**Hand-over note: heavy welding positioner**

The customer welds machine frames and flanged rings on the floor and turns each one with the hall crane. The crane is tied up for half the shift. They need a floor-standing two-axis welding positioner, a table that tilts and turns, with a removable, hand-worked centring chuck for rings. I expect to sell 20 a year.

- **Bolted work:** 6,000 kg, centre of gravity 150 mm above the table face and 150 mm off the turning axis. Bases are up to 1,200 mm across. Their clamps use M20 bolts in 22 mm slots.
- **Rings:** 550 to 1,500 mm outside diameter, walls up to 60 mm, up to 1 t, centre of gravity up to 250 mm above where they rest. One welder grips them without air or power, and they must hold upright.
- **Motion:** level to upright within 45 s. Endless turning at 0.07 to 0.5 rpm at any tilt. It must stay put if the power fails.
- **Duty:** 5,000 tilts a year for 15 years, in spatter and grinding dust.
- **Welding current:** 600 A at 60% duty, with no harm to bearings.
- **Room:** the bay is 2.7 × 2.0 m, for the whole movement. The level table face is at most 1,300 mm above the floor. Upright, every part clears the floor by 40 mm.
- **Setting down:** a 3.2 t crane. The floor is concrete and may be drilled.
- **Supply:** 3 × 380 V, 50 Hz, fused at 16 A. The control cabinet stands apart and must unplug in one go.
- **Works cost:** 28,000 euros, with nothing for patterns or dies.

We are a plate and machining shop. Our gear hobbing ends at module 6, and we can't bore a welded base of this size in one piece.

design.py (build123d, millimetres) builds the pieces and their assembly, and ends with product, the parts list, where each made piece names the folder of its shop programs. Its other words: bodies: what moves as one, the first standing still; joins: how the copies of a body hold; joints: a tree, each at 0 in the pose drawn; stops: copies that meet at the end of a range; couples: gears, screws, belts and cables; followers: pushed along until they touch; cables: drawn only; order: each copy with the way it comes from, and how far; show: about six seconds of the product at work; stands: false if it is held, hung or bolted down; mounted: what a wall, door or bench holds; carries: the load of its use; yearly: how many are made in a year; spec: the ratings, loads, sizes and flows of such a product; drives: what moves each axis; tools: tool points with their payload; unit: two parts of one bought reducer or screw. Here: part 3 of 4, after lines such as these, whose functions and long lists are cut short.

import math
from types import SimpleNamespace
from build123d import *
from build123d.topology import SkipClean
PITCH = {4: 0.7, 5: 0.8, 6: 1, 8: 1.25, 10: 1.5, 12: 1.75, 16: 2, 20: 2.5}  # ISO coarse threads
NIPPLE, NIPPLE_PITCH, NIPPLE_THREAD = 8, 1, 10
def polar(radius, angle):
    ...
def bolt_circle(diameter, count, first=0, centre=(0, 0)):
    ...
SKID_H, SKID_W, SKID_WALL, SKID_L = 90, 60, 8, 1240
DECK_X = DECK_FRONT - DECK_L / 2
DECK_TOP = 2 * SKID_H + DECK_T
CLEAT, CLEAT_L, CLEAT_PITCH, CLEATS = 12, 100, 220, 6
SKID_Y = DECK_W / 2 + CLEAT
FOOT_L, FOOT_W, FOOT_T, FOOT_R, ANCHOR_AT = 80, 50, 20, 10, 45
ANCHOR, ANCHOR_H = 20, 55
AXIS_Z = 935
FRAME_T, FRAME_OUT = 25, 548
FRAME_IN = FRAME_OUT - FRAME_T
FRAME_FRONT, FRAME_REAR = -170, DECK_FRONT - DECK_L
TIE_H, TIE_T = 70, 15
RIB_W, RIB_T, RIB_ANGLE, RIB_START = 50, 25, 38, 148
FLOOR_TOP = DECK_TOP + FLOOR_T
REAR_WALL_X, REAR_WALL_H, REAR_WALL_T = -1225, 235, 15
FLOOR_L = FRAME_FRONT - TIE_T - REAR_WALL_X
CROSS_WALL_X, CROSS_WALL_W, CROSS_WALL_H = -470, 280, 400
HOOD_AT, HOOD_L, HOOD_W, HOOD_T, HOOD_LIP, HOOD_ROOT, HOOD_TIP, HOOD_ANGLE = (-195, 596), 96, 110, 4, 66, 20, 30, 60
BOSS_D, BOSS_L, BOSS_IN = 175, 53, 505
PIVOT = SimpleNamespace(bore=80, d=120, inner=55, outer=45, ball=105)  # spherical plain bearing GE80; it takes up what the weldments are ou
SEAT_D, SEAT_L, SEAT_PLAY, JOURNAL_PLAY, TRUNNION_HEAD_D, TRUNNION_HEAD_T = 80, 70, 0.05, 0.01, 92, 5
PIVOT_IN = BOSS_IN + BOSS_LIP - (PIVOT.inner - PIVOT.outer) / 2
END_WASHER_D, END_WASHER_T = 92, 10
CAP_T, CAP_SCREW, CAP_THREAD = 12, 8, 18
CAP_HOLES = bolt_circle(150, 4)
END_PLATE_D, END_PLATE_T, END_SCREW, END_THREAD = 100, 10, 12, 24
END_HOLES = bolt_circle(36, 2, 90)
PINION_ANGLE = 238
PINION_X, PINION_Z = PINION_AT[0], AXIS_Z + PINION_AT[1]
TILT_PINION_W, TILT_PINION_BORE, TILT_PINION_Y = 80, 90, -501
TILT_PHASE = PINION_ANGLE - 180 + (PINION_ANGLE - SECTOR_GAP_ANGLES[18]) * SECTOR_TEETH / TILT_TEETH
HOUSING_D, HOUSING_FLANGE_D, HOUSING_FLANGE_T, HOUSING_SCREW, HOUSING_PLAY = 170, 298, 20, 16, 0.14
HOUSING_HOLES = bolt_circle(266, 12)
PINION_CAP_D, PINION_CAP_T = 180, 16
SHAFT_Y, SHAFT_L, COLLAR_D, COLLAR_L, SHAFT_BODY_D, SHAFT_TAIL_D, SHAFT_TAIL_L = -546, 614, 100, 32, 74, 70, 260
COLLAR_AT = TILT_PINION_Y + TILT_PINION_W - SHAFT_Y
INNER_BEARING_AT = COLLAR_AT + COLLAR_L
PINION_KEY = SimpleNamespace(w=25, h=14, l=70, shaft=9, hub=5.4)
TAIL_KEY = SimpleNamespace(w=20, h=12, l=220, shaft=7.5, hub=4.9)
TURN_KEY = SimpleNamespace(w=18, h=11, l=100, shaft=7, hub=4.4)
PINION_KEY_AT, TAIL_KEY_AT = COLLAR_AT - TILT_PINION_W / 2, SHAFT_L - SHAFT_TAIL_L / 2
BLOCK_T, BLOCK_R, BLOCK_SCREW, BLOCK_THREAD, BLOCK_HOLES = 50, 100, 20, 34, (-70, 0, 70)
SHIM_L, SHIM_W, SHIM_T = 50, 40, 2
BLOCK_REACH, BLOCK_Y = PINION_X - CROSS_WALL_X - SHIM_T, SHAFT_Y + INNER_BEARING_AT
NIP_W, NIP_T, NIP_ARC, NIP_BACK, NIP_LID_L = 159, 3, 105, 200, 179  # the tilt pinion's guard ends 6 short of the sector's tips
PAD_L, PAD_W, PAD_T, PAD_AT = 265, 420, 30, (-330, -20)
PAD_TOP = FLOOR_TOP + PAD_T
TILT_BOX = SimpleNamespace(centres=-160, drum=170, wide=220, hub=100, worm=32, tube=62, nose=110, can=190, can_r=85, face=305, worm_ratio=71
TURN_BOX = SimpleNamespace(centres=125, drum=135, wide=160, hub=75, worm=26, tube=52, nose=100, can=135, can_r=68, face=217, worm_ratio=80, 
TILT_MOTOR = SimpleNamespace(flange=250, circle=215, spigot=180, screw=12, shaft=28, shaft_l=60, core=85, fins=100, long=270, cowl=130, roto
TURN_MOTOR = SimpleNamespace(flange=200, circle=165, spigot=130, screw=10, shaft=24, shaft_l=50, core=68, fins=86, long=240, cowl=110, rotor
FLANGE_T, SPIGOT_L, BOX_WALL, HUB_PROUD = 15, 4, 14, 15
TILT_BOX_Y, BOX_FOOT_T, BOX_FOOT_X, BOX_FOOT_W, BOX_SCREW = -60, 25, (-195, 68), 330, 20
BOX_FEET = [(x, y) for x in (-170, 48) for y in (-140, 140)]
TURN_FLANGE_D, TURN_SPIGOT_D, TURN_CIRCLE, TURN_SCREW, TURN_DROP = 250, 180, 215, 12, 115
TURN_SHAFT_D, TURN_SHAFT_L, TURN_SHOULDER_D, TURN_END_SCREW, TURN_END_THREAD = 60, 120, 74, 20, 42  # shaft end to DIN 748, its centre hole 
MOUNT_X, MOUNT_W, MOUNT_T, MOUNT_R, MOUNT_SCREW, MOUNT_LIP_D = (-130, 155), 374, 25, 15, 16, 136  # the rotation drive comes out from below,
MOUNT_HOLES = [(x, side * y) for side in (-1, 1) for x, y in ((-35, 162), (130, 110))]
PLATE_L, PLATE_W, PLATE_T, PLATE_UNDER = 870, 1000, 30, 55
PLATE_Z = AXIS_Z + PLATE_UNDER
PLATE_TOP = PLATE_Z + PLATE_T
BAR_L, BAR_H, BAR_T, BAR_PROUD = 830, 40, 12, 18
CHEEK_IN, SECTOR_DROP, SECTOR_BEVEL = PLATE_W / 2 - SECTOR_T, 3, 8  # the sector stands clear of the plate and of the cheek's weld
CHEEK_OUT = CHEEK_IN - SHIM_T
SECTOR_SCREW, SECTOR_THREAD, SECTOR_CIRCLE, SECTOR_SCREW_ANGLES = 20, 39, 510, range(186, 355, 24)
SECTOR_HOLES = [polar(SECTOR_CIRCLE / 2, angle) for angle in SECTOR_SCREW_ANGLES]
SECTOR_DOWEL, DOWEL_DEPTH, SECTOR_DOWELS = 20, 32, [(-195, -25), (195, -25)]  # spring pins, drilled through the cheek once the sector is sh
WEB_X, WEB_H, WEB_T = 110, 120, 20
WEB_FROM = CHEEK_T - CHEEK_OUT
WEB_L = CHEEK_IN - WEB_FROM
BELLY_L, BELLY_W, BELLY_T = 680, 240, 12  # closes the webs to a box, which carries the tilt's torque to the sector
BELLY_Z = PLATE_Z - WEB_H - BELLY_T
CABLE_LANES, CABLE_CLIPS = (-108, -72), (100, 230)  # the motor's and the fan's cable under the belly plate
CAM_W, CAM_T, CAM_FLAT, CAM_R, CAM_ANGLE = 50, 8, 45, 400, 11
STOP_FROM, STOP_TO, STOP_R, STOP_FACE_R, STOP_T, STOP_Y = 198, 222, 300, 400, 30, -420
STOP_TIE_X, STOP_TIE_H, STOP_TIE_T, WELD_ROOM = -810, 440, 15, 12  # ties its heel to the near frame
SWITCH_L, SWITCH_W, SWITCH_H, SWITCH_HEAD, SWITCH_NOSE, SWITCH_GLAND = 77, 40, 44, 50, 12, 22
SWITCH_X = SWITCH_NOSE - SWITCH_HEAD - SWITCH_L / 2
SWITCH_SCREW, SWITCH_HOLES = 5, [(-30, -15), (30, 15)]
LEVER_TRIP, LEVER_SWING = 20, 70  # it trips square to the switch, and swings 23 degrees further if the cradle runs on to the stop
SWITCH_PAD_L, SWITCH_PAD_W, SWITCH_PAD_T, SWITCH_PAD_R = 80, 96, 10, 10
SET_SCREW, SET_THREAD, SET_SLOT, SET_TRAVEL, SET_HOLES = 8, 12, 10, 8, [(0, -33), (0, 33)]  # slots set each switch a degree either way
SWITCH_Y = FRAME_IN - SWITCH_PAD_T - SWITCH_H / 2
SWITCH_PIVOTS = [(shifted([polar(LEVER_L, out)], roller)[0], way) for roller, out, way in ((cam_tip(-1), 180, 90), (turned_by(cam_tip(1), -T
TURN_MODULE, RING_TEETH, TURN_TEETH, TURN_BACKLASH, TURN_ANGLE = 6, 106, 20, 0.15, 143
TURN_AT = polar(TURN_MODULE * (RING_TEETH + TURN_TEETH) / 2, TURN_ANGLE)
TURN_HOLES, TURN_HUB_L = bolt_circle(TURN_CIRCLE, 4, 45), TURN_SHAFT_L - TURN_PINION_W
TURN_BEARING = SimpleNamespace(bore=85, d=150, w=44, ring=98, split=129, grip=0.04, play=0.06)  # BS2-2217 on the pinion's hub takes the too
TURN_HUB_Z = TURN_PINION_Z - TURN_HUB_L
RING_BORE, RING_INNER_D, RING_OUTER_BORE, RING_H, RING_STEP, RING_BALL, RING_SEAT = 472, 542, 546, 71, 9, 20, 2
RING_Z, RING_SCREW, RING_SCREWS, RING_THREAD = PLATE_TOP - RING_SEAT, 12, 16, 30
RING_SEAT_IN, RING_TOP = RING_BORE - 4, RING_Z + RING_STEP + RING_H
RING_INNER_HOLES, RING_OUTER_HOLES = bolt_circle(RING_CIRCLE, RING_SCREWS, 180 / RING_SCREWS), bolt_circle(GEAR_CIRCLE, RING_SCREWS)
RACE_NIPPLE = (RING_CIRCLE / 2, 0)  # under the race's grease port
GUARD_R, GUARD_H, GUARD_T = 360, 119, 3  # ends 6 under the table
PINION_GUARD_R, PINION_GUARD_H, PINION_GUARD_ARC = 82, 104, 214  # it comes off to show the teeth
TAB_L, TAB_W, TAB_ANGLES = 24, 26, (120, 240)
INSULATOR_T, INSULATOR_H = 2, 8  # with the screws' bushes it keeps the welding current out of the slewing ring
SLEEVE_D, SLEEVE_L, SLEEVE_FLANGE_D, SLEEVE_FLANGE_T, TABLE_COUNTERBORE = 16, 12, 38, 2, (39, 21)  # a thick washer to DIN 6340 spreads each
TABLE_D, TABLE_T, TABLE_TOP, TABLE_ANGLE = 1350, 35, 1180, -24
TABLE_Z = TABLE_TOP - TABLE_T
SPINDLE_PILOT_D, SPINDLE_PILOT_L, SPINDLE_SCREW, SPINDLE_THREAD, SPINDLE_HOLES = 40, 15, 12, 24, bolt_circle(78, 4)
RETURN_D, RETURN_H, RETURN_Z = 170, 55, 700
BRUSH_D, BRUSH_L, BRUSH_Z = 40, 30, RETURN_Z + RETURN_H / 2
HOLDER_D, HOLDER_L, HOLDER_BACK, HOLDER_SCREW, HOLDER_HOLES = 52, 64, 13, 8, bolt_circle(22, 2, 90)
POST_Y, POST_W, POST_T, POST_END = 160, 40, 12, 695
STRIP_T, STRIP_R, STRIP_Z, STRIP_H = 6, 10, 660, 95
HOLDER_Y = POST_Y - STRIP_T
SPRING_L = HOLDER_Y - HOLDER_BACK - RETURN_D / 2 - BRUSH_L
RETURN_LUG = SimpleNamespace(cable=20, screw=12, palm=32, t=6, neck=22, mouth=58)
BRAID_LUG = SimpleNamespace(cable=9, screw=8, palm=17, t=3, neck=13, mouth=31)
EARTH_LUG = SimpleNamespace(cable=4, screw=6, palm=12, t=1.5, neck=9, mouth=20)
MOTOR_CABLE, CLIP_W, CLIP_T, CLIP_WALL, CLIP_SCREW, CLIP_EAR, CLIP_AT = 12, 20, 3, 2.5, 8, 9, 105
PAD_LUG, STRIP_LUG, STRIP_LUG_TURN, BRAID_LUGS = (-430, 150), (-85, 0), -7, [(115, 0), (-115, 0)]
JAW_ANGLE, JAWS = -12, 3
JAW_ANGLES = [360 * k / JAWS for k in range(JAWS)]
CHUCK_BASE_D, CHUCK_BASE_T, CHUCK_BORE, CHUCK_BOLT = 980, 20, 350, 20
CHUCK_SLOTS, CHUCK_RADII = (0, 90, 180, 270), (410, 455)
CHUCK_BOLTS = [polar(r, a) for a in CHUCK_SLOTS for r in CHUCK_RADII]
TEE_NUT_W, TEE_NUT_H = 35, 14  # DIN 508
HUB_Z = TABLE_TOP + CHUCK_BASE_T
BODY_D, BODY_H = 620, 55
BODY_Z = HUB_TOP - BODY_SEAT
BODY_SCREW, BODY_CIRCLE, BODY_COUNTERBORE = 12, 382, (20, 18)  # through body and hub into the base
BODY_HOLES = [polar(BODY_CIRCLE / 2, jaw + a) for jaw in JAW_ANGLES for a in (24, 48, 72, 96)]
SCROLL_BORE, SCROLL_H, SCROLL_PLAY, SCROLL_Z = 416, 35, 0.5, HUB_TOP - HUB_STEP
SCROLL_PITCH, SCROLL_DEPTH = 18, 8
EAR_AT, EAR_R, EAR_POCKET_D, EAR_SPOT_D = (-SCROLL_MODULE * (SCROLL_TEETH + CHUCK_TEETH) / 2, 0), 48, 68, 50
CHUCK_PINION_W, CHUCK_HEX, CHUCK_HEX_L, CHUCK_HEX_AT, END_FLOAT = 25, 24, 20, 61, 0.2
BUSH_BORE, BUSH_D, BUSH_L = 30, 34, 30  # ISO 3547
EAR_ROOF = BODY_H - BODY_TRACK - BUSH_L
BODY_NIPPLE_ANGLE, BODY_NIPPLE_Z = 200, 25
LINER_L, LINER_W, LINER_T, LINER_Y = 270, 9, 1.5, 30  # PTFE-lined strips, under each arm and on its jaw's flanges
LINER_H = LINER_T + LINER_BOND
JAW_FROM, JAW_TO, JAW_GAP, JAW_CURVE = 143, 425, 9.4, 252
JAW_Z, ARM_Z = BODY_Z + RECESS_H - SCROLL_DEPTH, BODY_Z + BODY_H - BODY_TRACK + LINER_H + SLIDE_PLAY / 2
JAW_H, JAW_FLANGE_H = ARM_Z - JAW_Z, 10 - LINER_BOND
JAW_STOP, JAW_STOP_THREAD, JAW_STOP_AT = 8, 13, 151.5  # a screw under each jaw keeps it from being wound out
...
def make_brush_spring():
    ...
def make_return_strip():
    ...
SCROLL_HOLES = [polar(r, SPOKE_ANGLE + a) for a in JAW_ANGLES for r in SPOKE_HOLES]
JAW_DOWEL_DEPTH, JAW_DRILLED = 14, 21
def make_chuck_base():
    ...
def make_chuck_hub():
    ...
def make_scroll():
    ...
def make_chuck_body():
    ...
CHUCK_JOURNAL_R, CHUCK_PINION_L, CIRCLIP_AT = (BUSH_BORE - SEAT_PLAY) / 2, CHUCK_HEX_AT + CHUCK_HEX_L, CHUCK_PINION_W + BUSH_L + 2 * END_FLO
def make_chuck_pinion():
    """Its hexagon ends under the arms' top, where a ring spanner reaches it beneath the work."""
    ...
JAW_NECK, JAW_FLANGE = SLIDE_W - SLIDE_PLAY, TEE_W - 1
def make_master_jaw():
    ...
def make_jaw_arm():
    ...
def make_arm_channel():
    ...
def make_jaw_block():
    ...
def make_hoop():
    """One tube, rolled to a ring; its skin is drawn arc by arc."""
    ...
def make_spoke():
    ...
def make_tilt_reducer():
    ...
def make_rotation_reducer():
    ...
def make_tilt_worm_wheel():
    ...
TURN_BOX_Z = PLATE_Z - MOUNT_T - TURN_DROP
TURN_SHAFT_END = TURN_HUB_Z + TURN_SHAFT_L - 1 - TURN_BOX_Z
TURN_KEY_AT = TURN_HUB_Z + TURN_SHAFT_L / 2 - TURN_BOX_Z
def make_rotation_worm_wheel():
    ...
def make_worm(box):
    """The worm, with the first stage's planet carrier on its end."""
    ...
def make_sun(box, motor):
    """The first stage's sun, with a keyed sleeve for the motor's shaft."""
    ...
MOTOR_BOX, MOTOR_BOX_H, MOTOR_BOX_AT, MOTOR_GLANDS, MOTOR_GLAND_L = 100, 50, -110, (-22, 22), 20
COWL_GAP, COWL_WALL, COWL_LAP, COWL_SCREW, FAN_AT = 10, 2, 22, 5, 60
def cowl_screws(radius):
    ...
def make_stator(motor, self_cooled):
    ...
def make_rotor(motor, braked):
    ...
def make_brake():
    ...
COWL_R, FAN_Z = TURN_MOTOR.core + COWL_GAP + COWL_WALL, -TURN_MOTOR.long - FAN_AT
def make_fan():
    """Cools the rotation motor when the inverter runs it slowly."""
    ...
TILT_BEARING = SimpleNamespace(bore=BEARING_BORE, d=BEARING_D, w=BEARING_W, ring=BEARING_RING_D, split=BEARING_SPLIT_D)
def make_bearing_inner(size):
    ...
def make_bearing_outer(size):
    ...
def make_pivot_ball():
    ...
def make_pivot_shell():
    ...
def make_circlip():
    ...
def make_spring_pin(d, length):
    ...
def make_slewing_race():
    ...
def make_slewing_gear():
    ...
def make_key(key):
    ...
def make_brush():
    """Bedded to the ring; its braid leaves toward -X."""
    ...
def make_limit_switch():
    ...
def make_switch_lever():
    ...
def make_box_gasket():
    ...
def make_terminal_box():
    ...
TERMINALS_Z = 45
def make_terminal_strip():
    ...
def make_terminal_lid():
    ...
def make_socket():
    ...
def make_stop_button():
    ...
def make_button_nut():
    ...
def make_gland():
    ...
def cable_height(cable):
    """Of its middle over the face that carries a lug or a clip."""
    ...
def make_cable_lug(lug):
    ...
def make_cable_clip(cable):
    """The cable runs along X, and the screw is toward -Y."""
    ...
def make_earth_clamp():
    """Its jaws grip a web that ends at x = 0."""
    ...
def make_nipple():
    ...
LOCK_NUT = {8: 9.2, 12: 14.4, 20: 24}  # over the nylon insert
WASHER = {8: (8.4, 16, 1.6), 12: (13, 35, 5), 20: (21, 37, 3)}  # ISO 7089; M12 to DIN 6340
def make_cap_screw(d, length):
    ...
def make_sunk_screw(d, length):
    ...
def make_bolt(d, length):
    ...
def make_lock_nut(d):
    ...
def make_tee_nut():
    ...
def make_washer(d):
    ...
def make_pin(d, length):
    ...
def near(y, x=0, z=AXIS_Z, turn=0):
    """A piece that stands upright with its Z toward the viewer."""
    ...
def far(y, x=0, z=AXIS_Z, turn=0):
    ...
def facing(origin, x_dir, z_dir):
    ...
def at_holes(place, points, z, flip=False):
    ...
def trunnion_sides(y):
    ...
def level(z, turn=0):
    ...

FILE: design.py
SWITCHES = [near(SWITCH_Y, x, AXIS_Z + z, way) for (x, z), way in SWITCH_PIVOTS]
SWITCH_PADS = [place * Pos(SWITCH_X, 0, -SWITCH_H / 2 - SWITCH_PAD_T) for place in SWITCHES]
FEET = [Location((DECK_X + end * SKID_L / 2, side * (SKID_Y - SKID_WALL - FOOT_W / 2), 0), 90 - 90 * end) for end in (-1, 1) for side in (-1, 1)]
SHAFT = far(SHAFT_Y, PINION_X, PINION_Z, -TILT_PHASE)
HOUSING = near(HOUSING_FLANGE_T - FRAME_IN, PINION_X, PINION_Z)
TILT_CASE, TURN_CASE = near(TILT_BOX_Y, PINION_X, PINION_Z), Location((*TURN_AT, TURN_BOX_Z), 90)
TILT_FLANGE = TILT_CASE * facing((-TILT_BOX.face, TILT_BOX.centres, 0), (0, 0, -1), (1, 0, 0))
TURN_FLANGE = TURN_CASE * facing((-TURN_BOX.face, TURN_BOX.centres, 0), (0, -1, 0), (1, 0, 0))
TURN_SHAFT = Location((*TURN_AT, TURN_BOX_Z), TURN_ANGLE + 180)
END_PLATES = [SHAFT * Rot(180, 0, 0), level(RETURN_Z, TABLE_ANGLE) * Rot(180, 0, 0)]
END_WASHERS = [TURN_SHAFT * Pos(0, 0, TURN_SHAFT_END + 1), near(CHEEK_IN)]
TURN_HUB = TURN_SHAFT * Pos(0, 0, TURN_HUB_Z - TURN_BOX_Z)
PIVOTS, TRUNNIONS = trunnion_sides(PIVOT_IN + PIVOT.inner / 2), trunnion_sides(PLATE_W / 2 - SEAT_L)
TABLE_BUSHES = at_holes(level(TABLE_TOP, TABLE_ANGLE), RING_OUTER_HOLES, -TABLE_COUNTERBORE[1])
BODY = level(BODY_Z, JAW_ANGLE)
EAR = BODY * Pos(*EAR_AT, EAR_ROOF)
CHUCK_PINION = EAR * Pos(0, 0, -CHUCK_PINION_W - END_FLOAT)
CAPS = trunnion_sides(BOSS_IN + BOSS_L)
HOLDERS = [near(HOLDER_Y, z=BRUSH_Z), far(-HOLDER_Y, z=BRUSH_Z)]
ARMS = [level(ARM_Z, JAW_ANGLE + a) for a in JAW_ANGLES]
SPOKES = [level(SCROLL_Z - SPOKE_T, JAW_ANGLE + SPOKE_ANGLE + a) for a in JAW_ANGLES]
TERMINALS = facing((TERMINAL_AT[0], FRAME_OUT + BOX_BOSS_H, TERMINAL_AT[1]), (-1, 0, 0), (0, 1, 0))
SOCKET = TERMINALS * Location((TERMINAL_L / 2, 0, SOCKET_Z), (0, 90, 0))
STRIP, MOUNT, PINION_GUARD = level(STRIP_Z, 90), Location((*TURN_AT, PLATE_Z - MOUNT_T)), Location((*TURN_AT, PLATE_TOP), TURN_ANGLE + 180)
NIP_GUARD, NIP_LID = (Location((PINION_X - NIP_BACK, BLOCK_Y + BLOCK_T - NIP_W, PINION_Z + z)) for z in (-BLOCK_R - NIP_T, BLOCK_R))
LUGS = [Location((*PAD_LUG, PAD_TOP)), STRIP * Location((*STRIP_LUG, 0), STRIP_LUG_TURN) * Rot(180, 0, 0)]
BRAID_ENDS, EARTH = [STRIP * Location((*at, STRIP_T), 90) for at in BRAID_LUGS], TERMINALS * Pos(*EARTH_AT, -BOX_BOSS_H)
WEBS = [facing((x, WEB_FROM + WEB_L / 2, PLATE_Z), (0, 1, 0), (1, 0, 0)) for x in (-WEB_X - WEB_T, WEB_X)]
BELLY = facing((0, 0, BELLY_Z + BELLY_T), (0, -1, 0), (0, 0, -1))
LINERS = [Pos((JAW_FROM + JAW_TO) / 2, side * y, z) for y, z in ((JAW_FLANGE / 2 - LINER_W / 2, SCROLL_DEPTH + JAW_FLANGE_H - JAW_H), (LINER_Y + LINER_W / 2, -LINER_H)) for side in (-1, 1)]
NIPPLES = [*at_holes(level(PLATE_Z), [RACE_NIPPLE], 0, True), PINION_GUARD * radial(PINION_GUARD_R, 180, GUARD_NIPPLE_Z), BODY * radial(BODY_D / 2, BODY_NIPPLE_ANGLE, BODY_NIPPLE_Z)]

SHIMS = [*[facing((CROSS_WALL_X, BLOCK_Y + BLOCK_T / 2, PINION_Z + h), (0, -1, 0), (1, 0, 0)) for h in BLOCK_HOLES],
         *[Location((PINION_X + x, TILT_BOX_Y + y, PAD_TOP), 90 if y < 0 else -90) for x, y in BOX_FEET],
         *[near(-CHEEK_OUT, turn=angle) * Location((SECTOR_CIRCLE / 2, 0, 0), 180) for angle in SECTOR_SCREW_ANGLES]]
EARTH_CLAMP = Location((DECK_X + SKID_L / 2 + 3, SKID_WALL / 2 - SKID_Y, CLAMP_Z), (0, CLAMP_TILT, 0))

if __name__ == "__main__":
    channel, foot, rear_foot, cleat, rib, web = make_skid_channel(), make_foot(), make_rear_foot(), make_deck_cleat(), make_frame_rib(), make_web()
    boss, trunnion, spacer, cap, ball, shell = make_trunnion_boss(), make_trunnion(), make_trunnion_spacer(), make_trunnion_cap(), make_pivot_ball(), make_pivot_shell()
    end_washer, tab, sleeve, liner, spring_pin = make_end_washer(), make_guard_tab(), make_insulating_bush(), flat_piece(LINER_L, LINER_W, LINER_H), make_spring_pin(SECTOR_DOWEL, 55)
    switch_pad, end_plate, bar, shim, cam, post, holder, spring = make_switch_pad(), make_end_plate(), make_edge_bar(), make_shim(), make_limit_cam(), make_brush_post(), make_brush_holder(), make_brush_spring()
    jaw, arm, arm_channel, block, spoke = make_master_jaw(), make_jaw_arm(), make_arm_channel(), make_jaw_block(), make_spoke()
    inner, outer, switch, lever, brush, gland, nipple = make_bearing_inner(TILT_BEARING), make_bearing_outer(TILT_BEARING), make_limit_switch(), make_switch_lever(), make_brush(), make_gland(), make_nipple()
    lug, braid_lug, return_clip, motor_clip = make_cable_lug(RETURN_LUG), make_cable_lug(BRAID_LUG), make_cable_clip(RETURN_LUG.cable), make_cable_clip(MOTOR_CABLE)
    socket_head = {size: make_cap_screw(*size) for size in ((4, 12), (5, 20), (5, 50), (6, 10), (6, 16), (8, 10), (8, 16), (8, 20), (8, 30), (10, 25), (10, 30), (12, 20), (12, 30), (12, 90), (12, 110),
                                                            (16, 45), (16, 50), (20, 50), (20, 55), (20, 60), (20, 160))}
    sunk_head = {size: make_sunk_screw(*size) for size in ((8, 25), (8, 30), (12, 30), (12, 45), (12, 50))}
    bolt = {size: make_bolt(*size) for size in ((8, 12), (8, 20), (10, 20), (12, 30), (20, 45), (20, 70))}
    pin = {size: make_pin(*size) for size in ((12, 40), (ANCHOR, ANCHOR_H))}
    nut, washer, tee_nut = {d: make_lock_nut(d) for d in LOCK_NUT}, {d: make_washer(d) for d in WASHER}, make_tee_nut()
    assembly = Compound(children=[
        *[Location((DECK_X, side * SKID_Y, (tier + 0.5) * SKID_H), (90 * side, 0, 0)) * channel for tier in (0, 1) for side in (-1, 1)],  # Skid channel
        *[place * rear_foot for place in FEET[:2]],  # Rear foot
        *[place * foot for place in FEET[2:]],  # Foot
        Location((DECK_X, 0, 2 * SKID_H)) * make_deck(),  # Deck-1
        *[Location((DECK_X + (k - (CLEATS - 1) / 2) * CLEAT_PITCH, side * (SKID_Y - CLEAT / 2), 2 * SKID_H)) * cleat for side in (-1, 1) for k in range(CLEATS)],  # Deck cleat
        Location((REAR_WALL_X + FLOOR_L / 2, 0, DECK_TOP)) * make_floor_plate(),  # Floor plate-1
        near(-FRAME_IN) * make_near_frame(),  # Near frame-1
        near(FRAME_OUT) * make_far_frame(),  # Far frame-1
        *[near(y, turn=180 + RIB_ANGLE) * Pos(RIB_START, 0, 0) * rib for y in (-FRAME_OUT, FRAME_OUT + RIB_T)],  # Frame rib
        Location((FRAME_FRONT - TIE_T / 2, 0, DECK_TOP), 90) * make_front_tie(),  # Front tie-1
        facing((REAR_WALL_X - REAR_WALL_T, 0, DECK_TOP + REAR_WALL_H / 2), (0, 1, 0), (1, 0, 0)) * make_rear_wall(),  # Rear wall-1
        facing((CROSS_WALL_X - FRAME_T, -FRAME_IN, FLOOR_TOP), (0, 1, 0), (1, 0, 0)) * make_cross_wall(),  # Cross wall-1
        Location((*PAD_AT, FLOOR_TOP)) * make_reducer_pad(),  # Reducer pad-1
        near(STOP_Y + STOP_T) * make_stop_block(),  # Stop block-1
        facing((STOP_TIE_X, (STOP_Y - FRAME_IN) / 2, FLOOR_TOP + STOP_TIE_H / 2), (0, 1, 0), (1, 0, 0)) * make_stop_tie(),  # Stop tie-1
        *[place * switch_pad for place in SWITCH_PADS],  # Switch pad
        *[p * washer[8] for place in SWITCH_PADS for p in at_holes(place, SET_HOLES, SWITCH_PAD_T)],  # Setting washer
        *[p * socket_head[8, 20] for place in SWITCH_PADS for p in at_holes(place, SET_HOLES, SWITCH_PAD_T + WASHER[SET_SCREW][2])],  # Setting screw
        Location((HOOD_AT[0], FRAME_IN, HOOD_AT[1]), (180, 0, 0)) * make_switch_hood(),  # Switch hood-1
        *[place * boss for place in trunnion_sides(BOSS_IN)],  # Trunnion boss
        *[place * shell for place in PIVOTS],  # Pivot shell
        *[place * ball for place in PIVOTS],  # Pivot ball
        *[place * spacer for place in trunnion_sides(PLATE_W / 2)],  # Trunnion spacer
        *[place * nipple for place in NIPPLES],  # Grease nipple
        *[place * trunnion for place in TRUNNIONS],  # Trunnion
        *[place * Pos(0, 0, TRUNNION_L - TRUNNION_COUNTERBORE[1]) * socket_head[20, 160] for place in TRUNNIONS],  # Trunnion screw
        *[place * end_washer for place in END_WASHERS],  # End washer
        END_WASHERS[1] * Pos(0, 0, END_WASHER_T) * nut[20],  # Trunnion nut-1
        *[place * cap for place in CAPS],  # Trunnion cap
        *[p * sunk_head[8, 25] for place in CAPS for p in at_holes(place, CAP_HOLES, CAP_T)],  # Trunnion cap screw
        *[place * end_plate for place in END_PLATES],  # End plate
        *[p * sunk_head[12, 30] for place in END_PLATES for p in at_holes(place, END_HOLES, END_PLATE_T)],  # End plate screw
        *[place * Pos(ANCHOR_AT, 0, 0) * pin[ANCHOR, ANCHOR_H] for place in FEET],  # Anchor
        *[place * Pos(ANCHOR_AT, 0, FOOT_T) * washer[20] for place in FEET],  # Anchor washer
        *[place * Pos(ANCHOR_AT, 0, FOOT_T + WASHER[ANCHOR][2]) * nut[20] for place in FEET],  # Anchor nut
        EARTH_CLAMP * make_earth_clamp(),  # Earth clamp-1

        HOUSING * make_pinion_housing(),  # Pinion housing-1
        *[p * socket_head[16, 45] for p in at_holes(HOUSING, HOUSING_HOLES, HOUSING_L)],  # Housing screw
        HOUSING * Pos(0, 0, HOUSING_L) * make_pinion_cap(),  # Pinion cap-1
        *[p * sunk_head[8, 30] for p in at_holes(HOUSING, CAP_HOLES, HOUSING_L + PINION_CAP_T)],  # Pinion cap screw
        SHAFT * make_pinion_shaft(),  # Pinion shaft-1
        SHAFT * Pos(0, 0, COLLAR_AT - TILT_PINION_W) * make_tilt_pinion(),  # Tilt pinion-1
        SHAFT * Pos(TILT_PINION_BORE / 2 - PINION_KEY.shaft, 0, PINION_KEY_AT) * make_key(PINION_KEY),  # Tilt pinion key-1
        SHAFT * Pos(SHAFT_TAIL_D / 2 - TAIL_KEY.shaft, 0, TAIL_KEY_AT) * make_key(TAIL_KEY),  # Tilt reducer key-1
        *[SHAFT * Pos(0, 0, z) * inner for z in (0, INNER_BEARING_AT)],  # Bearing inner ring
        *[SHAFT * Pos(0, 0, z) * outer for z in (0, INNER_BEARING_AT)],  # Bearing outer ring
        near(BLOCK_Y + BLOCK_T, PINION_X, PINION_Z) * make_bearing_block(),  # Bearing block-1
        *[Location((CROSS_WALL_X - FRAME_T, BLOCK_Y + BLOCK_T / 2, PINION_Z + h), (0, -90, 0)) * socket_head[20, 55] for h in BLOCK_HOLES],  # Block screw
        *[place * shim for place in SHIMS],  # Shim
        NIP_GUARD * make_nip_guard(),  # Nip guard-1
        NIP_LID * make_nip_lid(),  # Nip lid-1
        *[p * socket_head[8, 16] for p in at_holes(NIP_GUARD, NIP_SCREWS, 0, True) + at_holes(NIP_LID, NIP_SCREWS, NIP_T)],  # Guard screw
        TILT_CASE * make_tilt_reducer(),  # Tilt reducer-1
        SHAFT * Pos(0, 0, TILT_BOX_Y - SHAFT_Y) * make_tilt_worm_wheel(),  # Tilt worm wheel-1
        TILT_CASE * make_worm(TILT_BOX),  # Tilt worm-1
        TILT_CASE * make_sun(TILT_BOX, TILT_MOTOR),  # Tilt sun-1
        *[Location((PINION_X + x, TILT_BOX_Y + y, PAD_TOP + SHIM_T + BOX_FOOT_T)) * socket_head[20, 50] for x, y in BOX_FEET],  # Tilt reducer screw
        TILT_FLANGE * make_stator(TILT_MOTOR, True),  # Tilt stator-1
        TILT_FLANGE * Rot(0, 0, 180) * make_rotor(TILT_MOTOR, True),  # Tilt rotor-1
        TILT_FLANGE * Pos(0, 0, -TILT_MOTOR.long) * make_brake(),  # Tilt brake-1
        *[p * socket_head[12, 30] for p in at_holes(TILT_FLANGE, bolt_circle(TILT_MOTOR.circle, 4, 45), -FLANGE_T, True)],  # Tilt motor screw
        *[place * switch for place in SWITCHES],  # Limit switch
        *[place * Rot(0, 0, angle) * lever for place, angle in zip(SWITCHES, (-90, 90 - LEVER_TRIP))],  # Switch lever
        *[p * socket_head[5, 50] for place in SWITCHES for p in at_holes(place * Pos(SWITCH_X, 0, 0), SWITCH_HOLES, SWITCH_H / 2)],  # Switch screw

        level(PLATE_Z) * make_cradle_plate(),  # Cradle plate-1
        *[Location((side * (PLATE_L + BAR_T) / 2, 0, PLATE_TOP + BAR_PROUD - BAR_H), 90) * bar for side in (1, -1)],  # Edge bar
        near(WEB_FROM) * make_near_cheek(),  # Near cheek-1
        near(PLATE_W / 2) * make_far_cheek(),  # Far cheek-1
        *[place * web for place in WEBS],  # Web
        BELLY * make_belly_plate(),  # Belly plate-1
        *[p * motor_clip for p in at_holes(BELLY, BELLY_CLIP_SEATS, BELLY_T)],  # Motor cable clip
        *[p * bolt[8, 12] for p in at_holes(BELLY, BELLY_CLIP_HOLES, BELLY_T + CLIP_T) + at_holes(Pos(*PAD_AT), [PAD_CLIP_HOLE], PAD_TOP + CLIP_T)],  # Clip bolt
        *[facing((side * (PLATE_L / 2 + CAM_T), (PLATE_W - CAM_W) / 2, PLATE_TOP), (0, 0, -1), (-side, 0, 0)) * cam for side in (-1, 1)],  # Limit cam
        level(PLATE_TOP, TURN_ANGLE) * make_gear_guard(),  # Gear guard-1
        PINION_GUARD * make_pinion_guard(),  # Pinion guard-1
        PINION_GUARD * Pos(0, 0, PINION_GUARD_H) * make_guard_lid(),  # Guard lid-1
        *[PINION_GUARD * Rot(0, 0, angle) * tab for angle in TAB_ANGLES],  # Guard tab
        *[p * socket_head[8, 16] for p in at_holes(PINION_GUARD, TAB_HOLES, GUARD_T)],  # Tab screw
        near(-CHEEK_IN) * make_sector(),  # Sector-1
        *[p * socket_head[20, 60] for p in at_holes(near(WEB_FROM), SECTOR_HOLES, 0, True)],  # Sector screw
        *[p * spring_pin for p in at_holes(near(WEB_FROM), SECTOR_DOWELS, 0)],  # Sector dowel
        TURN_CASE * make_rotation_reducer(),  # Rotation reducer-1
        TURN_SHAFT * make_rotation_worm_wheel(),  # Rotation worm wheel-1
        TURN_CASE * make_worm(TURN_BOX),  # Rotation worm-1
        TURN_CASE * make_sun(TURN_BOX, TURN_MOTOR),  # Rotation sun-1
        MOUNT * make_reducer_mount(),  # Reducer mount-1
        *[p * sunk_head[12, 45] for p in at_holes(MOUNT, TURN_HOLES, MOUNT_T)],  # Rotation reducer screw
        *[p * socket_head[16, 50] for p in at_holes(MOUNT, MOUNT_HOLES, 0, True)],  # Mount screw
        TURN_FLANGE * make_stator(TURN_MOTOR, False),  # Rotation stator-1
        TURN_FLANGE * Rot(0, 0, -90) * make_rotor(TURN_MOTOR, False),  # Rotation rotor-1
        TURN_FLANGE * make_fan(),  # Rotation fan-1
        *[TURN_FLANGE * p * socket_head[5, 20] for p in cowl_screws(COWL_R)],  # Fan screw
        *[p * socket_head[10, 30] for p in at_holes(TURN_FLANGE, bolt_circle(TURN_MOTOR.circle, 4, 45), -FLANGE_T, True)],  # Rotation motor screw
        TURN_SHAFT * Pos(TURN_SHAFT_D / 2 - TURN_KEY.shaft, 0, TURN_KEY_AT) * make_key(TURN_KEY),  # Rotation key-1
        TURN_HUB * make_rotation_pinion(),  # Rotation pinion-1
        TURN_HUB * make_bearing_inner(TURN_BEARING),  # Hub bearing inner ring-1
        TURN_HUB * make_bearing_outer(TURN_BEARING),  # Hub bearing outer ring-1
        END_WASHERS[0] * Pos(0, 0, END_WASHER_T) * bolt[20, 45],  # Pinion bolt-1
        level(RING_Z) * make_slewing_race(),  # Slewing race-1
        level(RING_Z, TABLE_ANGLE) * make_slewing_gear(),  # Slewing gear-1
        *[p * socket_head[12, 90] for p in at_holes(level(RING_Z), RING_INNER_HOLES, RING_H)],  # Race screw

        level(RING_TOP + INSULATOR_T - INSULATOR_H, TABLE_ANGLE) * make_insulating_ring(),  # Insulating ring-1
        level(ADAPTER_Z, TABLE_ANGLE) * make_adapter_ring(),  # Adapter ring-1
        level(TABLE_Z, TABLE_ANGLE) * make_table(),  # Table-1
        *[place * sleeve for place in TABLE_BUSHES],  # Insulating bush
        *[place * Pos(0, 0, SLEEVE_FLANGE_T) * washer[12] for place in TABLE_BUSHES],  # Table washer
        *[place * Pos(0, 0, SLEEVE_FLANGE_T + WASHER[RING_SCREW][2]) * socket_head[12, 90] for place in TABLE_BUSHES],  # Table screw
        level(RETURN_Z + RETURN_H, TABLE_ANGLE) * make_spindle(),  # Spindle-1
        *[p * sunk_head[12, 50] for p in at_holes(level(TABLE_TOP, TABLE_ANGLE), SPINDLE_HOLES, 0)],  # Spindle screw
        level(RETURN_Z) * make_return_ring(),  # Return ring-1
        *[facing((0, side * POST_Y, POST_END + POST_L / 2), (0, 0, 1), (0, side, 0)) * post for side in (1, -1)],  # Brush post
        *[place * holder for place in HOLDERS],  # Brush holder
        *[place * Pos(0, 0, HOLDER_BACK) * spring for place in HOLDERS],  # Brush spring
        *[place * Pos(0, 0, HOLDER_BACK + SPRING_L) * brush for place in HOLDERS],  # Brush
        *[p * socket_head[8, 30] for place in HOLDERS for p in at_holes(place, HOLDER_HOLES, -STRIP_T - POST_T, True)],  # Holder screw
        STRIP * make_return_strip(),  # Return strip-1
        *[place * lug for place in LUGS],  # Cable lug
        *[place * Pos(CLIP_AT, 0, 0) * return_clip for place in LUGS],  # Return cable clip
        LUGS[0] * Pos(0, 0, RETURN_LUG.t) * socket_head[12, 20],  # Return screw-1
        LUGS[1] * Pos(0, 0, RETURN_LUG.t) * bolt[12, 30],  # Lug bolt-1
        STRIP * Pos(*STRIP_LUG, STRIP_T) * nut[12],  # Lug nut-1
        *[place * braid_lug for place in BRAID_ENDS],  # Braid lug
        *[p * bolt[8, 20] for p in at_holes(STRIP, BRAID_LUGS, 0, True) + at_holes(STRIP, [STRIP_CLIP], -CLIP_T, True)],  # Strip bolt
        *[p * nut[8] for p in at_holes(STRIP, BRAID_LUGS, STRIP_T + BRAID_LUG.t) + at_holes(STRIP, [STRIP_CLIP], STRIP_T)],  # Strip nut

        level(TABLE_TOP, TABLE_ANGLE) * make_chuck_base(),  # Chuck base-1
        *[level(TABLE_Z, TABLE_ANGLE + a) * Pos(r, 0, 0) * tee_nut for a in CHUCK_SLOTS for r in CHUCK_RADII],  # T-slot nut
        *[p * washer[20] for p in at_holes(level(HUB_Z, TABLE_ANGLE), CHUCK_BOLTS, 0)],  # Chuck washer
        *[p * bolt[20, 70] for p in at_holes(level(HUB_Z, TABLE_ANGLE), CHUCK_BOLTS, WASHER[CHUCK_BOLT][2])],  # Chuck bolt
        level(HUB_Z, JAW_ANGLE) * make_chuck_hub(),  # Chuck hub-1
        BODY * make_chuck_body(),  # Chuck body-1
        EAR * flat_ring(BUSH_BORE, BUSH_D, BUSH_L),  # Chuck bush-1
        CHUCK_PINION * make_chuck_pinion(),  # Chuck pinion-1
        CHUCK_PINION * Pos(0, 0, CIRCLIP_AT) * make_circlip(),  # Circlip-1
        *[p * socket_head[12, 110] for p in at_holes(BODY, BODY_HOLES, BODY_H - BODY_COUNTERBORE[1])],  # Body screw
        level(SCROLL_Z, JAW_ANGLE) * make_scroll(),  # Scroll-1
        *[place * spoke for place in SPOKES],  # Spoke
        level(SCROLL_Z - SPOKE_T / 2, JAW_ANGLE + SPOKE_ANGLE + 60) * make_hoop(),  # Hoop-1
        *[p * socket_head[10, 25] for p in at_holes(level(SCROLL_Z, JAW_ANGLE), SCROLL_HOLES, -SPOKE_T, True)],  # Spoke screw
        *[place * Pos(0, 0, -JAW_H) * jaw for place in ARMS],  # Master jaw
        *[place * Location((JAW_STOP_AT, 0, -JAW_H), (180, 0, 0)) * socket_head[8, 10] for place in ARMS],  # Jaw stop screw
        *[place * at * liner for place in ARMS for at in LINERS],  # Slide liner
        *[place * arm for place in ARMS],  # Jaw arm
        *[place * Pos(x, 0, 1 - JAW_DOWEL_DEPTH) * pin[12, 40] for place in ARMS for x in ARM_DOWELS],  # Arm dowel
        *[place * Pos(x, 0, ARM_H) * sunk_head[12, 50] for place in ARMS for x in ARM_HOLES],  # Arm screw
        *[place * Pos(0, 0, -STIFFENER_T) * arm_channel for place in ARMS],  # Arm channel
        *[place * Location((x, 0, -STIFFENER_T), (180, 0, 0)) * bolt[10, 20] for place in ARMS for x in STIFFENER_HOLES],  # Channel bolt
        *[place * Pos(ARM_TO - k * STEP_PITCH, 0, ARM_H) * block for place in ARMS for k in range(STEPS)],  # Jaw block

        TERMINALS * Pos(0, 0, -BOX_BOSS_H) * make_box_gasket(),  # Box gasket-1
        TERMINALS * make_terminal_box(),  # Terminal box-1
        EARTH * make_cable_lug(EARTH_LUG),  # Earth lug-1
        EARTH * Pos(0, 0, EARTH_LUG.t) * socket_head[6, 10],  # Earth screw-1
        TERMINALS * make_terminal_strip(),  # Terminal strip-1
        TERMINALS * Pos(0, 0, TERMINAL_DEPTH) * make_terminal_lid(),  # Terminal lid-1
        *[p * socket_head[6, 16] for p in at_holes(TERMINALS, TERMINAL_HOLES, TERMINAL_WALL) + at_holes(TERMINALS, LID_HOLES, TERMINAL_DEPTH + TERMINAL_WALL)],  # Terminal box screw
        TERMINALS * Pos(*BUTTON_AT, TERMINAL_DEPTH + TERMINAL_WALL) * make_stop_button(),  # Stop button-1
        TERMINALS * Location((*BUTTON_AT, TERMINAL_DEPTH), (180, 0, 0)) * make_button_nut(),  # Button nut-1
        SOCKET * make_socket(),  # Socket-1
        *[p * socket_head[4, 12] for p in at_holes(SOCKET, SOCKET_HOLES, 4)],  # Socket screw
        *[p * gland for p in at_holes(near(FRAME_IN), FRAME_GLANDS, 0)],  # Gland
    ])


# ---- Product

def copies(name, first, last=None):
    """Copies 1 to first, or first to last."""
    return [f"{name}-{k}" for k in (range(first, last + 1) if last else range(1, first + 1))]


def made(name, material, finish, **more):
    return {name: {"folder": name.lower().replace(" ", "_"), "material": material, "finish": finish, **more}}


def bought(name, what, finish=None, **more):
    return {name: {"bought": what, **({"finish": finish} if finish else {}), **more}}


def thread(size, start, end, male=False, pitch=None):
    return {"male": male, "d": size, "pitch": pitch or PITCH[size], "from": list(start), "to": list(end)}


def flange_threads(box, motor):
    return [thread(motor.screw, (-box.face, box.centres + y, z), (FLANGE_T - box.face, box.centres + y, z)) for y, z in bolt_circle(motor.circle, 4, 45)]


def spot(place, *point):
    return [round(v, 3) for v in (place * Pos(*point)).position]


def put(names, way=None, travel=None, **more):
    step = {"put": [names] if isinstance(names, str) else names, **more}
    return {**step, "from": list(way), "travel": travel} if way else step


def joined(kind, first, *others):
    return [[first, other, kind] for other in others]

def hinge(name, on, at, axis, **more):
    return {"name": name, "type": "hinge", "on": on, "moves": name, "at": list(at), "axis": list(axis), **more}


S235, S355, C45, CRMO = "mild steel S235", "structural steel S355", "steel C45", "alloy steel 42CrMo4"
BLUE, BROWN, CREAM, DARK, OILED, TAN = "#2f6d8c paint", "#6d5d52 paint", "#e4d3a6 paint", "#45453c paint", "#7d7068 steel", "#a5846f steel"
TILT_REDUCER = "planetary and worm reducer, size 160, 710:1, 6 kNm (9 for a moment), self-locking, filled for life, hollow shaft 70"
TURN_REDUCER = "planetary and worm reducer, size 125, 480:1, 2 kNm (3 for a moment), self-locking, filled for life, flange 250, shaft 60 x 120"
TILT_DRIVE = "three-phase brake motor IEC 100L B5, 3 kW 380 V 6.9 A, 1420 rpm, for inverter duty, spring brake 40 Nm, thermal protector"
TURN_DRIVE = "three-phase motor IEC 90L B5, 1.5 kW 380 V 3.7 A, 1400 rpm, for inverter duty, thermal protector"
SLEWING_RING = "sealed four-point slewing bearing 648 x 472 x 80, 20 mm balls, 16 M12 in each ring, outside teeth m6 z106"
ROLLER_BEARING = "sealed spherical roller bearing BS2-2215-2RS, 75 x 130 x 38"
HUB_BEARING = "sealed spherical roller bearing BS2-2217-2RS, 85 x 150 x 44"
PIVOT_BEARING = "sealed PTFE-lined spherical plain bearing GE80-UK-2RS, 80 x 120 x 55"
LIMIT_SWITCH = "limit switch EN 50041 with sprung roller lever, 240 V 3 A, IP66"
TERMINAL_BOX = "die-cast terminal box 320 x 180 x 115, IP65, with 24 rail terminals 500 V 24 A"
STOP_BUTTON = "emergency stop button 22 mm, 2 NC, 240 V 3 A, IP65"
X, Y, Z, NX, NY, NZ = (1, 0, 0), (0, 1, 0), (0, 0, 1), (-1, 0, 0), (0, -1, 0), (0, 0, -1)
WEB_PAIR, ANCHORED = copies("Web", 2), [*copies("Foot", 2), *copies("Rear foot", 2)]
JAW_WAYS = [(*polar(1, JAW_ANGLE + a), 0) for a in JAW_ANGLES]
TILT_KEY_WAY = (polar(1, TILT_PHASE)[0], 0, polar(1, TILT_PHASE)[1])
OUT_OF_MESH = [polar(-24, PINION_ANGLE)[0], 0, polar(-24, PINION_ANGLE)[1]]


def jaw_parts(k):
    return [f"Master jaw-{k}", f"Jaw stop screw-{k}", f"Jaw arm-{k}", f"Arm channel-{k}", *copies("Arm dowel", 2 * k - 1, 2 * k), *copies("Arm screw", 3 * k - 2, 3 * k),
            *copies("Channel bolt", 2 * k - 1, 2 * k), *copies("Jaw block", STEPS * (k - 1) + 1, STEPS * k), *copies("Slide liner", 4 * k - 3, 4 * k)]


def master_jaw_steps(k):
    return [{"group": f"master jaw {k}", "steps": [put(f"Master jaw-{k}"), put(copies("Slide liner", 4 * k - 3, 4 * k - 2), Z, 30)]}, put(f"@master jaw {k}", JAW_WAYS[k - 1], 200)]


def trunnion_steps(k, way, back):
    return [{"group": f"trunnion {k}", "steps": [put(f"Trunnion-{k}"), put([f"Pivot ball-{k}", f"Pivot shell-{k}"], back, 140), put(f"Trunnion spacer-{k}", back, 90)]},
            put(f"@trunnion {k}", way, 160), put(f"Trunnion screw-{k}", way, 200)]


def arm_steps(k):
    return [{"group": f"arm {k}", "steps": [put(f"Jaw arm-{k}"), put(copies("Jaw block", STEPS * (k - 1) + 1, STEPS * k), Z, 50), put(f"Arm channel-{k}", NZ, 50),
                                            put(copies("Channel bolt", 2 * k - 1, 2 * k), NZ, 40), put(copies("Slide liner", 4 * k - 1, 4 * k), NZ, 20)]},
            put(copies("Arm dowel", 2 * k - 1, 2 * k), Z, 60), put(f"@arm {k}", Z, 80), put(copies("Arm screw", 3 * k - 2, 3 * k), Z, 70)]


def end_plate_steps(k, way):
    return [put(f"End plate-{k}", way, 30), put(copies("End plate screw", 2 * k - 1, 2 * k), way, 45)]


def on(body, *points):
    return [[body, list(point)] for point in points]


def heading(body, way, *points):
    return [[body, list(point), list(way)] for point in points]


def to_gland(k):
    """A cable's last points: through gland k of the far frame to its terminals."""
    return heading("base", Y, *[(TERMINAL_AT[0] + GLANDS[k], y, TERMINAL_AT[1]) for y in (FRAME_IN - GLAND_H - 10, FRAME_OUT + BOX_BOSS_H + TERMINALS_Z + 8)])


def motor_gland(flange, motor, k):
    return spot(flange, MOTOR_BOX / 2 + MOTOR_GLAND_L, motor.fins + MOTOR_BOX_H / 2, MOTOR_BOX_AT + MOTOR_GLANDS[k])


def switch_gland(k):
    return spot(SWITCHES[k], SWITCH_X - SWITCH_L / 2 - SWITCH_GLAND, 0, 0)


def under_belly(k):
    """Along lane k of the belly plate, in its two clips."""
    return heading("tilt", Y, *[(CABLE_LANES[k], along, BELLY_Z - cable_height(MOTOR_CABLE)) for along in CABLE_CLIPS])


def from_lug(body, place, lug, *distances, way=1):
    """Points on a lug's axis, from inside its barrel outward; with way = -1 the cable runs toward the lug."""
    points = [spot(place, x, 0, cable_height(lug.cable)) for x in (lug.neck + 3, lug.mouth, *distances)][::way]
    return heading(body, [round(way * v, 4) for v in Plane(place).x_dir], *points)


def in_box(*points):
    return on("base", *[spot(TERMINALS, *point) for point in points])


def cable(d, *runs, finish="black rubber"):
    return {"d": d, "finish": finish, "through": [point for run in runs for point in run]}


product = {
    "name": "Two-axis welding positioner, 6 t",
    "yearly": 20,
    "pieces": {
        **made("Skid channel", S235, BROWN), **made("Foot", S355, BROWN), **made("Rear foot", S355, BROWN), **made("Deck", S235, BROWN), **made("Deck cleat", S235, BROWN),
        **made("Floor plate", S235, BLUE), **made("Near frame", S355, BLUE), **made("Far frame", S355, BLUE), **made("Frame rib", S355, BLUE),
        **made("Front tie", S235, BLUE), **made("Rear wall", S235, BLUE), **made("Cross wall", S355, BLUE), **made("Reducer pad", S235, BLUE),
        **made("Stop block", S355, BLUE), **made("Stop tie", S355, BLUE), **made("Switch pad", S235, BLUE), **made("Switch hood", S235, BLUE), **made("Trunnion boss", S355, BLUE),
        **made("Trunnion spacer", C45, "steel"), **made("Trunnion", CRMO, "steel"), **made("Trunnion cap", S235, CREAM), **made("End plate", S235, "zinc steel"),
        **made("Pinion housing", S355, BLUE), **made("Pinion cap", S235, CREAM), **made("Pinion shaft", CRMO, "steel"), **made("Tilt pinion", CRMO, "steel"),
        **made("Bearing block", S355, BLUE), **made("Cradle plate", S355, BLUE), **made("Edge bar", S235, BLUE), **made("Near cheek", S355, BLUE),
        **made("Far cheek", S355, BLUE), **made("Web", S355, BLUE), **made("Limit cam", S235, BROWN), **made("Gear guard", S235, BROWN),
        **made("Pinion guard", S235, BROWN), **made("Sector", CRMO, BLUE), **made("Rotation pinion", CRMO, "steel"), **made("Adapter ring", S355, OILED),
        **made("Table", S355, TAN), **made("Spindle", S355, OILED), **made("Return ring", "phosphor bronze", "#6e6040 bronze"), **made("Brush post", S235, BROWN),
        **made("Brush holder", "brass C360", "#7a6a42 brass"), **made("Brush spring", "spring steel", "steel"), **made("Return strip", "copper", "#7a4f38 copper"),
        **made("Chuck base", S355, OILED), **made("Chuck hub", S355, OILED), **made("Chuck body", S355, OILED), **made("Scroll", CRMO, "blackened steel"),
        **made("Spoke", S355, "zinc steel"), **made("Hoop", S235, "zinc steel"), **made("Master jaw", C45, "blackened steel"), **made("Jaw arm", S355, OILED),
        **made("Arm channel", S235, OILED), **made("Jaw block", "wear steel 450 HB", OILED), **made("Belly plate", S355, BLUE), **made("Reducer mount", S355, BLUE),
        **made("Guard lid", S235, BROWN), **made("Nip guard", S235, BLUE), **made("Nip lid", S235, BLUE), **made("Shim", "stainless steel 304", "steel"),
        **made("Guard tab", S235, BROWN), **made("End washer", S235, "zinc steel"), **made("Chuck pinion", CRMO, "blackened steel"),
        **made("Insulating ring", "phenolic laminate", "#5a3a22 plastic"), **made("Insulating bush", "phenolic laminate", "#5a3a22 plastic"),  # glass-cloth grade
        **made("Box gasket", "foam", "black foam"),  # closed-cell EPDM

        **bought("Tilt reducer", TILT_REDUCER, DARK, material="cast iron", grams=98000, threads=flange_threads(TILT_BOX, TILT_MOTOR)),
        **bought("Tilt worm wheel", TILT_REDUCER, "bronze", grams=32000), **bought("Tilt worm", TILT_REDUCER, "steel", grams=8000), **bought("Tilt sun", TILT_REDUCER, "steel", grams=800),
        **bought("Tilt stator", TILT_DRIVE, DARK, grams=20000), **bought("Tilt rotor", TILT_DRIVE, "steel", grams=9000), **bought("Tilt brake", TILT_DRIVE, "blackened steel", grams=5000),
        **bought("Rotation reducer", TURN_REDUCER, DARK, material="cast iron", grams=48000,
                 threads=flange_threads(TURN_BOX, TURN_MOTOR) + [thread(TURN_SCREW, (x, y, TURN_DROP), (x, y, TURN_DROP - 20)) for x, y in TURN_HOLES]),
        **bought("Rotation worm wheel", TURN_REDUCER, "steel", grams=20000, threads=[thread(TURN_END_SCREW, (0, 0, TURN_SHAFT_END), (0, 0, TURN_SHAFT_END - TURN_END_THREAD))]),
        **bought("Rotation worm", TURN_REDUCER, "steel", grams=4500), **bought("Rotation sun", TURN_REDUCER, "steel", grams=400),
        **bought("Rotation stator", TURN_DRIVE, DARK, grams=12000, threads=[thread(COWL_SCREW, spot(p, 0, 0, 0), spot(p, 0, 0, -COWL_GAP)) for p in cowl_screws(TURN_MOTOR.core)]),
        **bought("Rotation rotor", TURN_DRIVE, "steel", grams=5000), **bought("Rotation fan", "forced ventilation unit for frame 90, fan 380 V 30 W, with its own gland", DARK, grams=1900),
        **bought("Slewing race", SLEWING_RING, "steel", grams=31000),
        **bought("Slewing gear", SLEWING_RING, "steel", grams=42000, threads=[thread(RING_SCREW, (x, y, RING_STEP + RING_H), (x, y, RING_STEP + RING_H - RING_THREAD)) for x, y in RING_OUTER_HOLES]),
        **bought("Bearing inner ring", ROLLER_BEARING, "steel", grams=1300), **bought("Bearing outer ring", ROLLER_BEARING, "steel", grams=800),
        **bought("Hub bearing inner ring", HUB_BEARING, "steel", grams=1900), **bought("Hub bearing outer ring", HUB_BEARING, "steel", grams=1100),
        **bought("Pivot ball", PIVOT_BEARING, "steel", grams=1200), **bought("Pivot shell", PIVOT_BEARING, "steel", grams=1050),
        **bought("Chuck bush", "PTFE-lined plain bush ISO 3547, 30 x 34 x 30", "steel", grams=45), **bought("Circlip", "circlip DIN 471 30 x 1.5", "blackened steel", material="spring steel", grams=3, flexible=True),
        **bought("Slide liner", "PTFE-lined steel slide strip 1.5 thick, cut to 270 x 9", "dark grey plastic", grams=27),
        **bought("Sector dowel", "slotted spring pin ISO 8752 20 x 55", "blackened steel", grams=85),
        **bought("Tilt pinion key", "parallel key DIN 6885 A 25x14x70", "steel", grams=180), **bought("Tilt reducer key", "parallel key DIN 6885 A 20x12x220", "steel", grams=405),
        **bought("Rotation key", "parallel key DIN 6885 A 18x11x100", "steel", grams=150),
        **bought("Brush", "copper-graphite welding brush 40 round, 400 A, with braid", "#5a4034 copper", grams=200),
        **bought("Limit switch", LIMIT_SWITCH, "#55584f paint", grams=380), **bought("Switch lever", LIMIT_SWITCH, "steel", grams=45),
        **bought("Terminal box", TERMINAL_BOX, "light grey paint", material="aluminium", grams=2900,
                 threads=[thread(TERMINAL_SCREW, (x, y, TERMINAL_DEPTH), (x, y, TERMINAL_DEPTH - 16)) for x, y in LID_HOLES]
                 + [thread(SOCKET_SCREW, (TERMINAL_L / 2, y, SOCKET_Z + z), (TERMINAL_L / 2 - 2 * TERMINAL_WALL, y, SOCKET_Z + z)) for z, y in SOCKET_HOLES]),
        **bought("Terminal strip", TERMINAL_BOX, "grey plastic", grams=450),
        **bought("Terminal lid", "lid for die-cast box 320 x 180, with gasket", "light grey paint", material="aluminium", grams=770),
        **bought("Stop button", STOP_BUTTON, "red plastic", grams=60, threads=[thread(BUTTON_D, (0, 0, 0), (0, 0, -15), True, 1)]),
        **bought("Button nut", "lock ring M22 x 1", "black plastic", grams=3, threads=[thread(BUTTON_D, (0, 0, 0), (0, 0, 7), pitch=1)]),
        **bought("Socket", "mains inlet, heavy-duty connector size 24B, 24 pins and earth, 500 V 16 A, keyed", "grey paint", grams=350),
        **bought("Gland", "cable gland M25 x 1.5, grips 9 to 17", "black plastic", grams=20, threads=[thread(GLAND, (0, 0, 0), (0, 0, -9), True, GLAND_PITCH)]),
        **bought("Motor cable clip", "rubber-lined cable clamp DIN 3016, 12 x 20", "zinc steel", grams=20), **bought("Return cable clip", "rubber-lined cable clamp DIN 3016, 20 x 20", "zinc steel", grams=28),
        **bought("Cable lug", "tubular cable lug 150 mm2 M12", "tin", material="copper", grams=85), **bought("Braid lug", "tubular cable lug 50 mm2 M8", "tin", material="copper", grams=18),
        **bought("Earth lug", "ring terminal 6 mm2 M6, protective earth", "tin", material="copper", grams=4),
        **bought("Earth clamp", "sprung welding earth clamp 600 A", "zinc steel", grams=650),
        **bought("Grease nipple", "grease nipple DIN 71412 A M8x1", "zinc steel", grams=4, threads=[thread(NIPPLE, (0, 0, 0), (0, 0, -6), True, NIPPLE_PITCH)]),
        **bought("T-slot nut", "T-slot nut DIN 508 M20 x 22", "blackened steel", grams=150, threads=[thread(CHUCK_BOLT, (0, 0, TEE_NUT_H), (0, 0, -TEE_NUT_H))]),
        **bought("Table washer", "hardened washer DIN 6340 for M12, 13 x 35 x 5", "blackened steel", grams=33),
        **bought("Anchor", "floor anchor stud M20, the part above the floor", "zinc steel", grams=135, threads=[thread(ANCHOR, (0, 0, 0), (0, 0, ANCHOR_H), True)]),

        **bought("Anchor washer", "ISO7089 M20"), **bought("Anchor nut", "ISO7040 M20"), **bought("Trunnion cap screw", "ISO10642 M8x25", "blackened steel"),
        **bought("Pinion cap screw", "ISO10642 M8x30", "blackened steel"), **bought("End plate screw", "ISO10642 M12x30"), **bought("Housing screw", "ISO4762 M16x45", "blackened steel"),
        **bought("Block screw", "ISO4762 M20x55"), **bought("Tilt reducer screw", "ISO4762 M20x50"), **bought("Tilt motor screw", "ISO4762 M12x30"), **bought("Switch screw", "ISO4762 M5x50"),
        **bought("Sector screw", "ISO4762 M20x60"), **bought("Rotation reducer screw", "ISO10642 M12x45"), **bought("Trunnion screw", "ISO4762 M20x160"), **bought("Trunnion nut", "ISO7040 M20"),
        **bought("Rotation motor screw", "ISO4762 M10x30"), **bought("Race screw", "ISO4762 M12x90"), **bought("Pinion bolt", "ISO4017 M20x45"),
        **bought("Table screw", "ISO4762 M12x90", "blackened steel"), **bought("Spindle screw", "ISO10642 M12x50"), **bought("Holder screw", "ISO4762 M8x30"), **bought("Return screw", "ISO4762 M12x20", "zinc steel"),
        **bought("Lug bolt", "ISO4017 M12x30"), **bought("Lug nut", "ISO7040 M12"), **bought("Chuck bolt", "ISO4017 M20x70"), **bought("Chuck washer", "ISO7089 M20"),
        **bought("Tab screw", "ISO4762 M8x16"), **bought("Body screw", "ISO4762 M12x110", "blackened steel"), **bought("Spoke screw", "ISO4762 M10x25"),
        **bought("Arm dowel", "ISO2338 12x40"), **bought("Arm screw", "ISO10642 M12x50", "blackened steel"), **bought("Channel bolt", "ISO4017 M10x20", "blackened steel"),
        **bought("Terminal box screw", "ISO4762 M6x16"), **bought("Socket screw", "ISO4762 M4x12"), **bought("Fan screw", "ISO4762 M5x20"), **bought("Earth screw", "ISO4762 M6x10", "zinc steel"),
        **bought("Setting screw", "ISO4762 M8x20"), **bought("Setting washer", "ISO7089 M8"), **bought("Guard screw", "ISO4762 M8x16"), **bought("Jaw stop screw", "ISO4762 M8x10"),
        **bought("Mount screw", "ISO4762 M16x50"), **bought("Clip bolt", "ISO4017 M8x12"), **bought("Strip bolt", "ISO4017 M8x20"), **bought("Strip nut", "ISO7040 M8"),
    },
    "bodies": {
        "base": ["Deck-1"],
        "tilt": ["Cradle plate-1", *copies("Edge bar", 2), "Near cheek-1", "Far cheek-1", *WEB_PAIR, "Belly plate-1", *copies("Limit cam", 2), "Gear guard-1", "Pinion guard-1", "Guard lid-1",
                 *copies("Guard tab", 2), *copies("Tab screw", 2), *copies("Grease nipple", 2), *copies("Motor cable clip", 4), *copies("Clip bolt", 4), "Reducer mount-1", *copies("Mount screw", 4),
                 "Hub bearing outer ring-1", "Sector-1", *copies("Sector screw", 8), *copies("Sector dowel", 2), *copies("Shim", 8, 15),
                 *copies("Trunnion", 2), *copies("Pivot ball", 2), *copies("Trunnion spacer", 2), *copies("Trunnion screw", 2), "End washer-2", "Trunnion nut-1",
                 "Rotation reducer-1", *copies("Rotation reducer screw", 4), "Rotation stator-1", "Rotation fan-1", *copies("Fan screw", 2), *copies("Rotation motor screw", 4), "Slewing race-1", *copies("Race screw", RING_SCREWS),
                 *copies("Brush post", 2), *copies("Brush holder", 2), *copies("Brush spring", 2), *copies("Brush", 2), *copies("Holder screw", 4), "Return strip-1", "Cable lug-2", "Lug bolt-1", "Lug nut-1",
                 "Return cable clip-2", *copies("Braid lug", 2), *copies("Strip bolt", 3), *copies("Strip nut", 3)],
        "rotation": ["Table-1", "Slewing gear-1", "Insulating ring-1", "Adapter ring-1", *copies("Insulating bush", RING_SCREWS), *copies("Table washer", RING_SCREWS), *copies("Table screw", RING_SCREWS),
                     "Spindle-1", *copies("Spindle screw", 4), "Return ring-1", "End plate-2", *copies("End plate screw", 3, 4), "Chuck base-1", *copies("Chuck bolt", 8), *copies("Chuck washer", 8),
                     *copies("T-slot nut", 8), "Chuck hub-1", "Chuck body-1", *copies("Body screw", 12), "Chuck bush-1", "Grease nipple-3"],
        "tilt pinion": ["Pinion shaft-1", "Tilt pinion-1", "Tilt pinion key-1", "Tilt reducer key-1", *copies("Bearing inner ring", 2), "End plate-1", *copies("End plate screw", 2), "Tilt worm wheel-1"],
        "tilt worm": ["Tilt worm-1"],
        "tilt rotor": ["Tilt rotor-1", "Tilt sun-1"],
        "rotation pinion": ["Rotation worm wheel-1", "Rotation key-1", "Rotation pinion-1", "Hub bearing inner ring-1", "End washer-1", "Pinion bolt-1"],
        "rotation worm": ["Rotation worm-1"],
        "rotation rotor": ["Rotation rotor-1", "Rotation sun-1"],
        "handwheel": ["Scroll-1", *copies("Spoke", 3), "Hoop-1", *copies("Spoke screw", 6)],
        "chuck pinion": ["Chuck pinion-1", "Circlip-1"],
        **{f"jaw {k}": jaw_parts(k) for k in (1, 2, 3)},
        "level switch": ["Switch lever-1"],
        "upright switch": ["Switch lever-2"],
    },
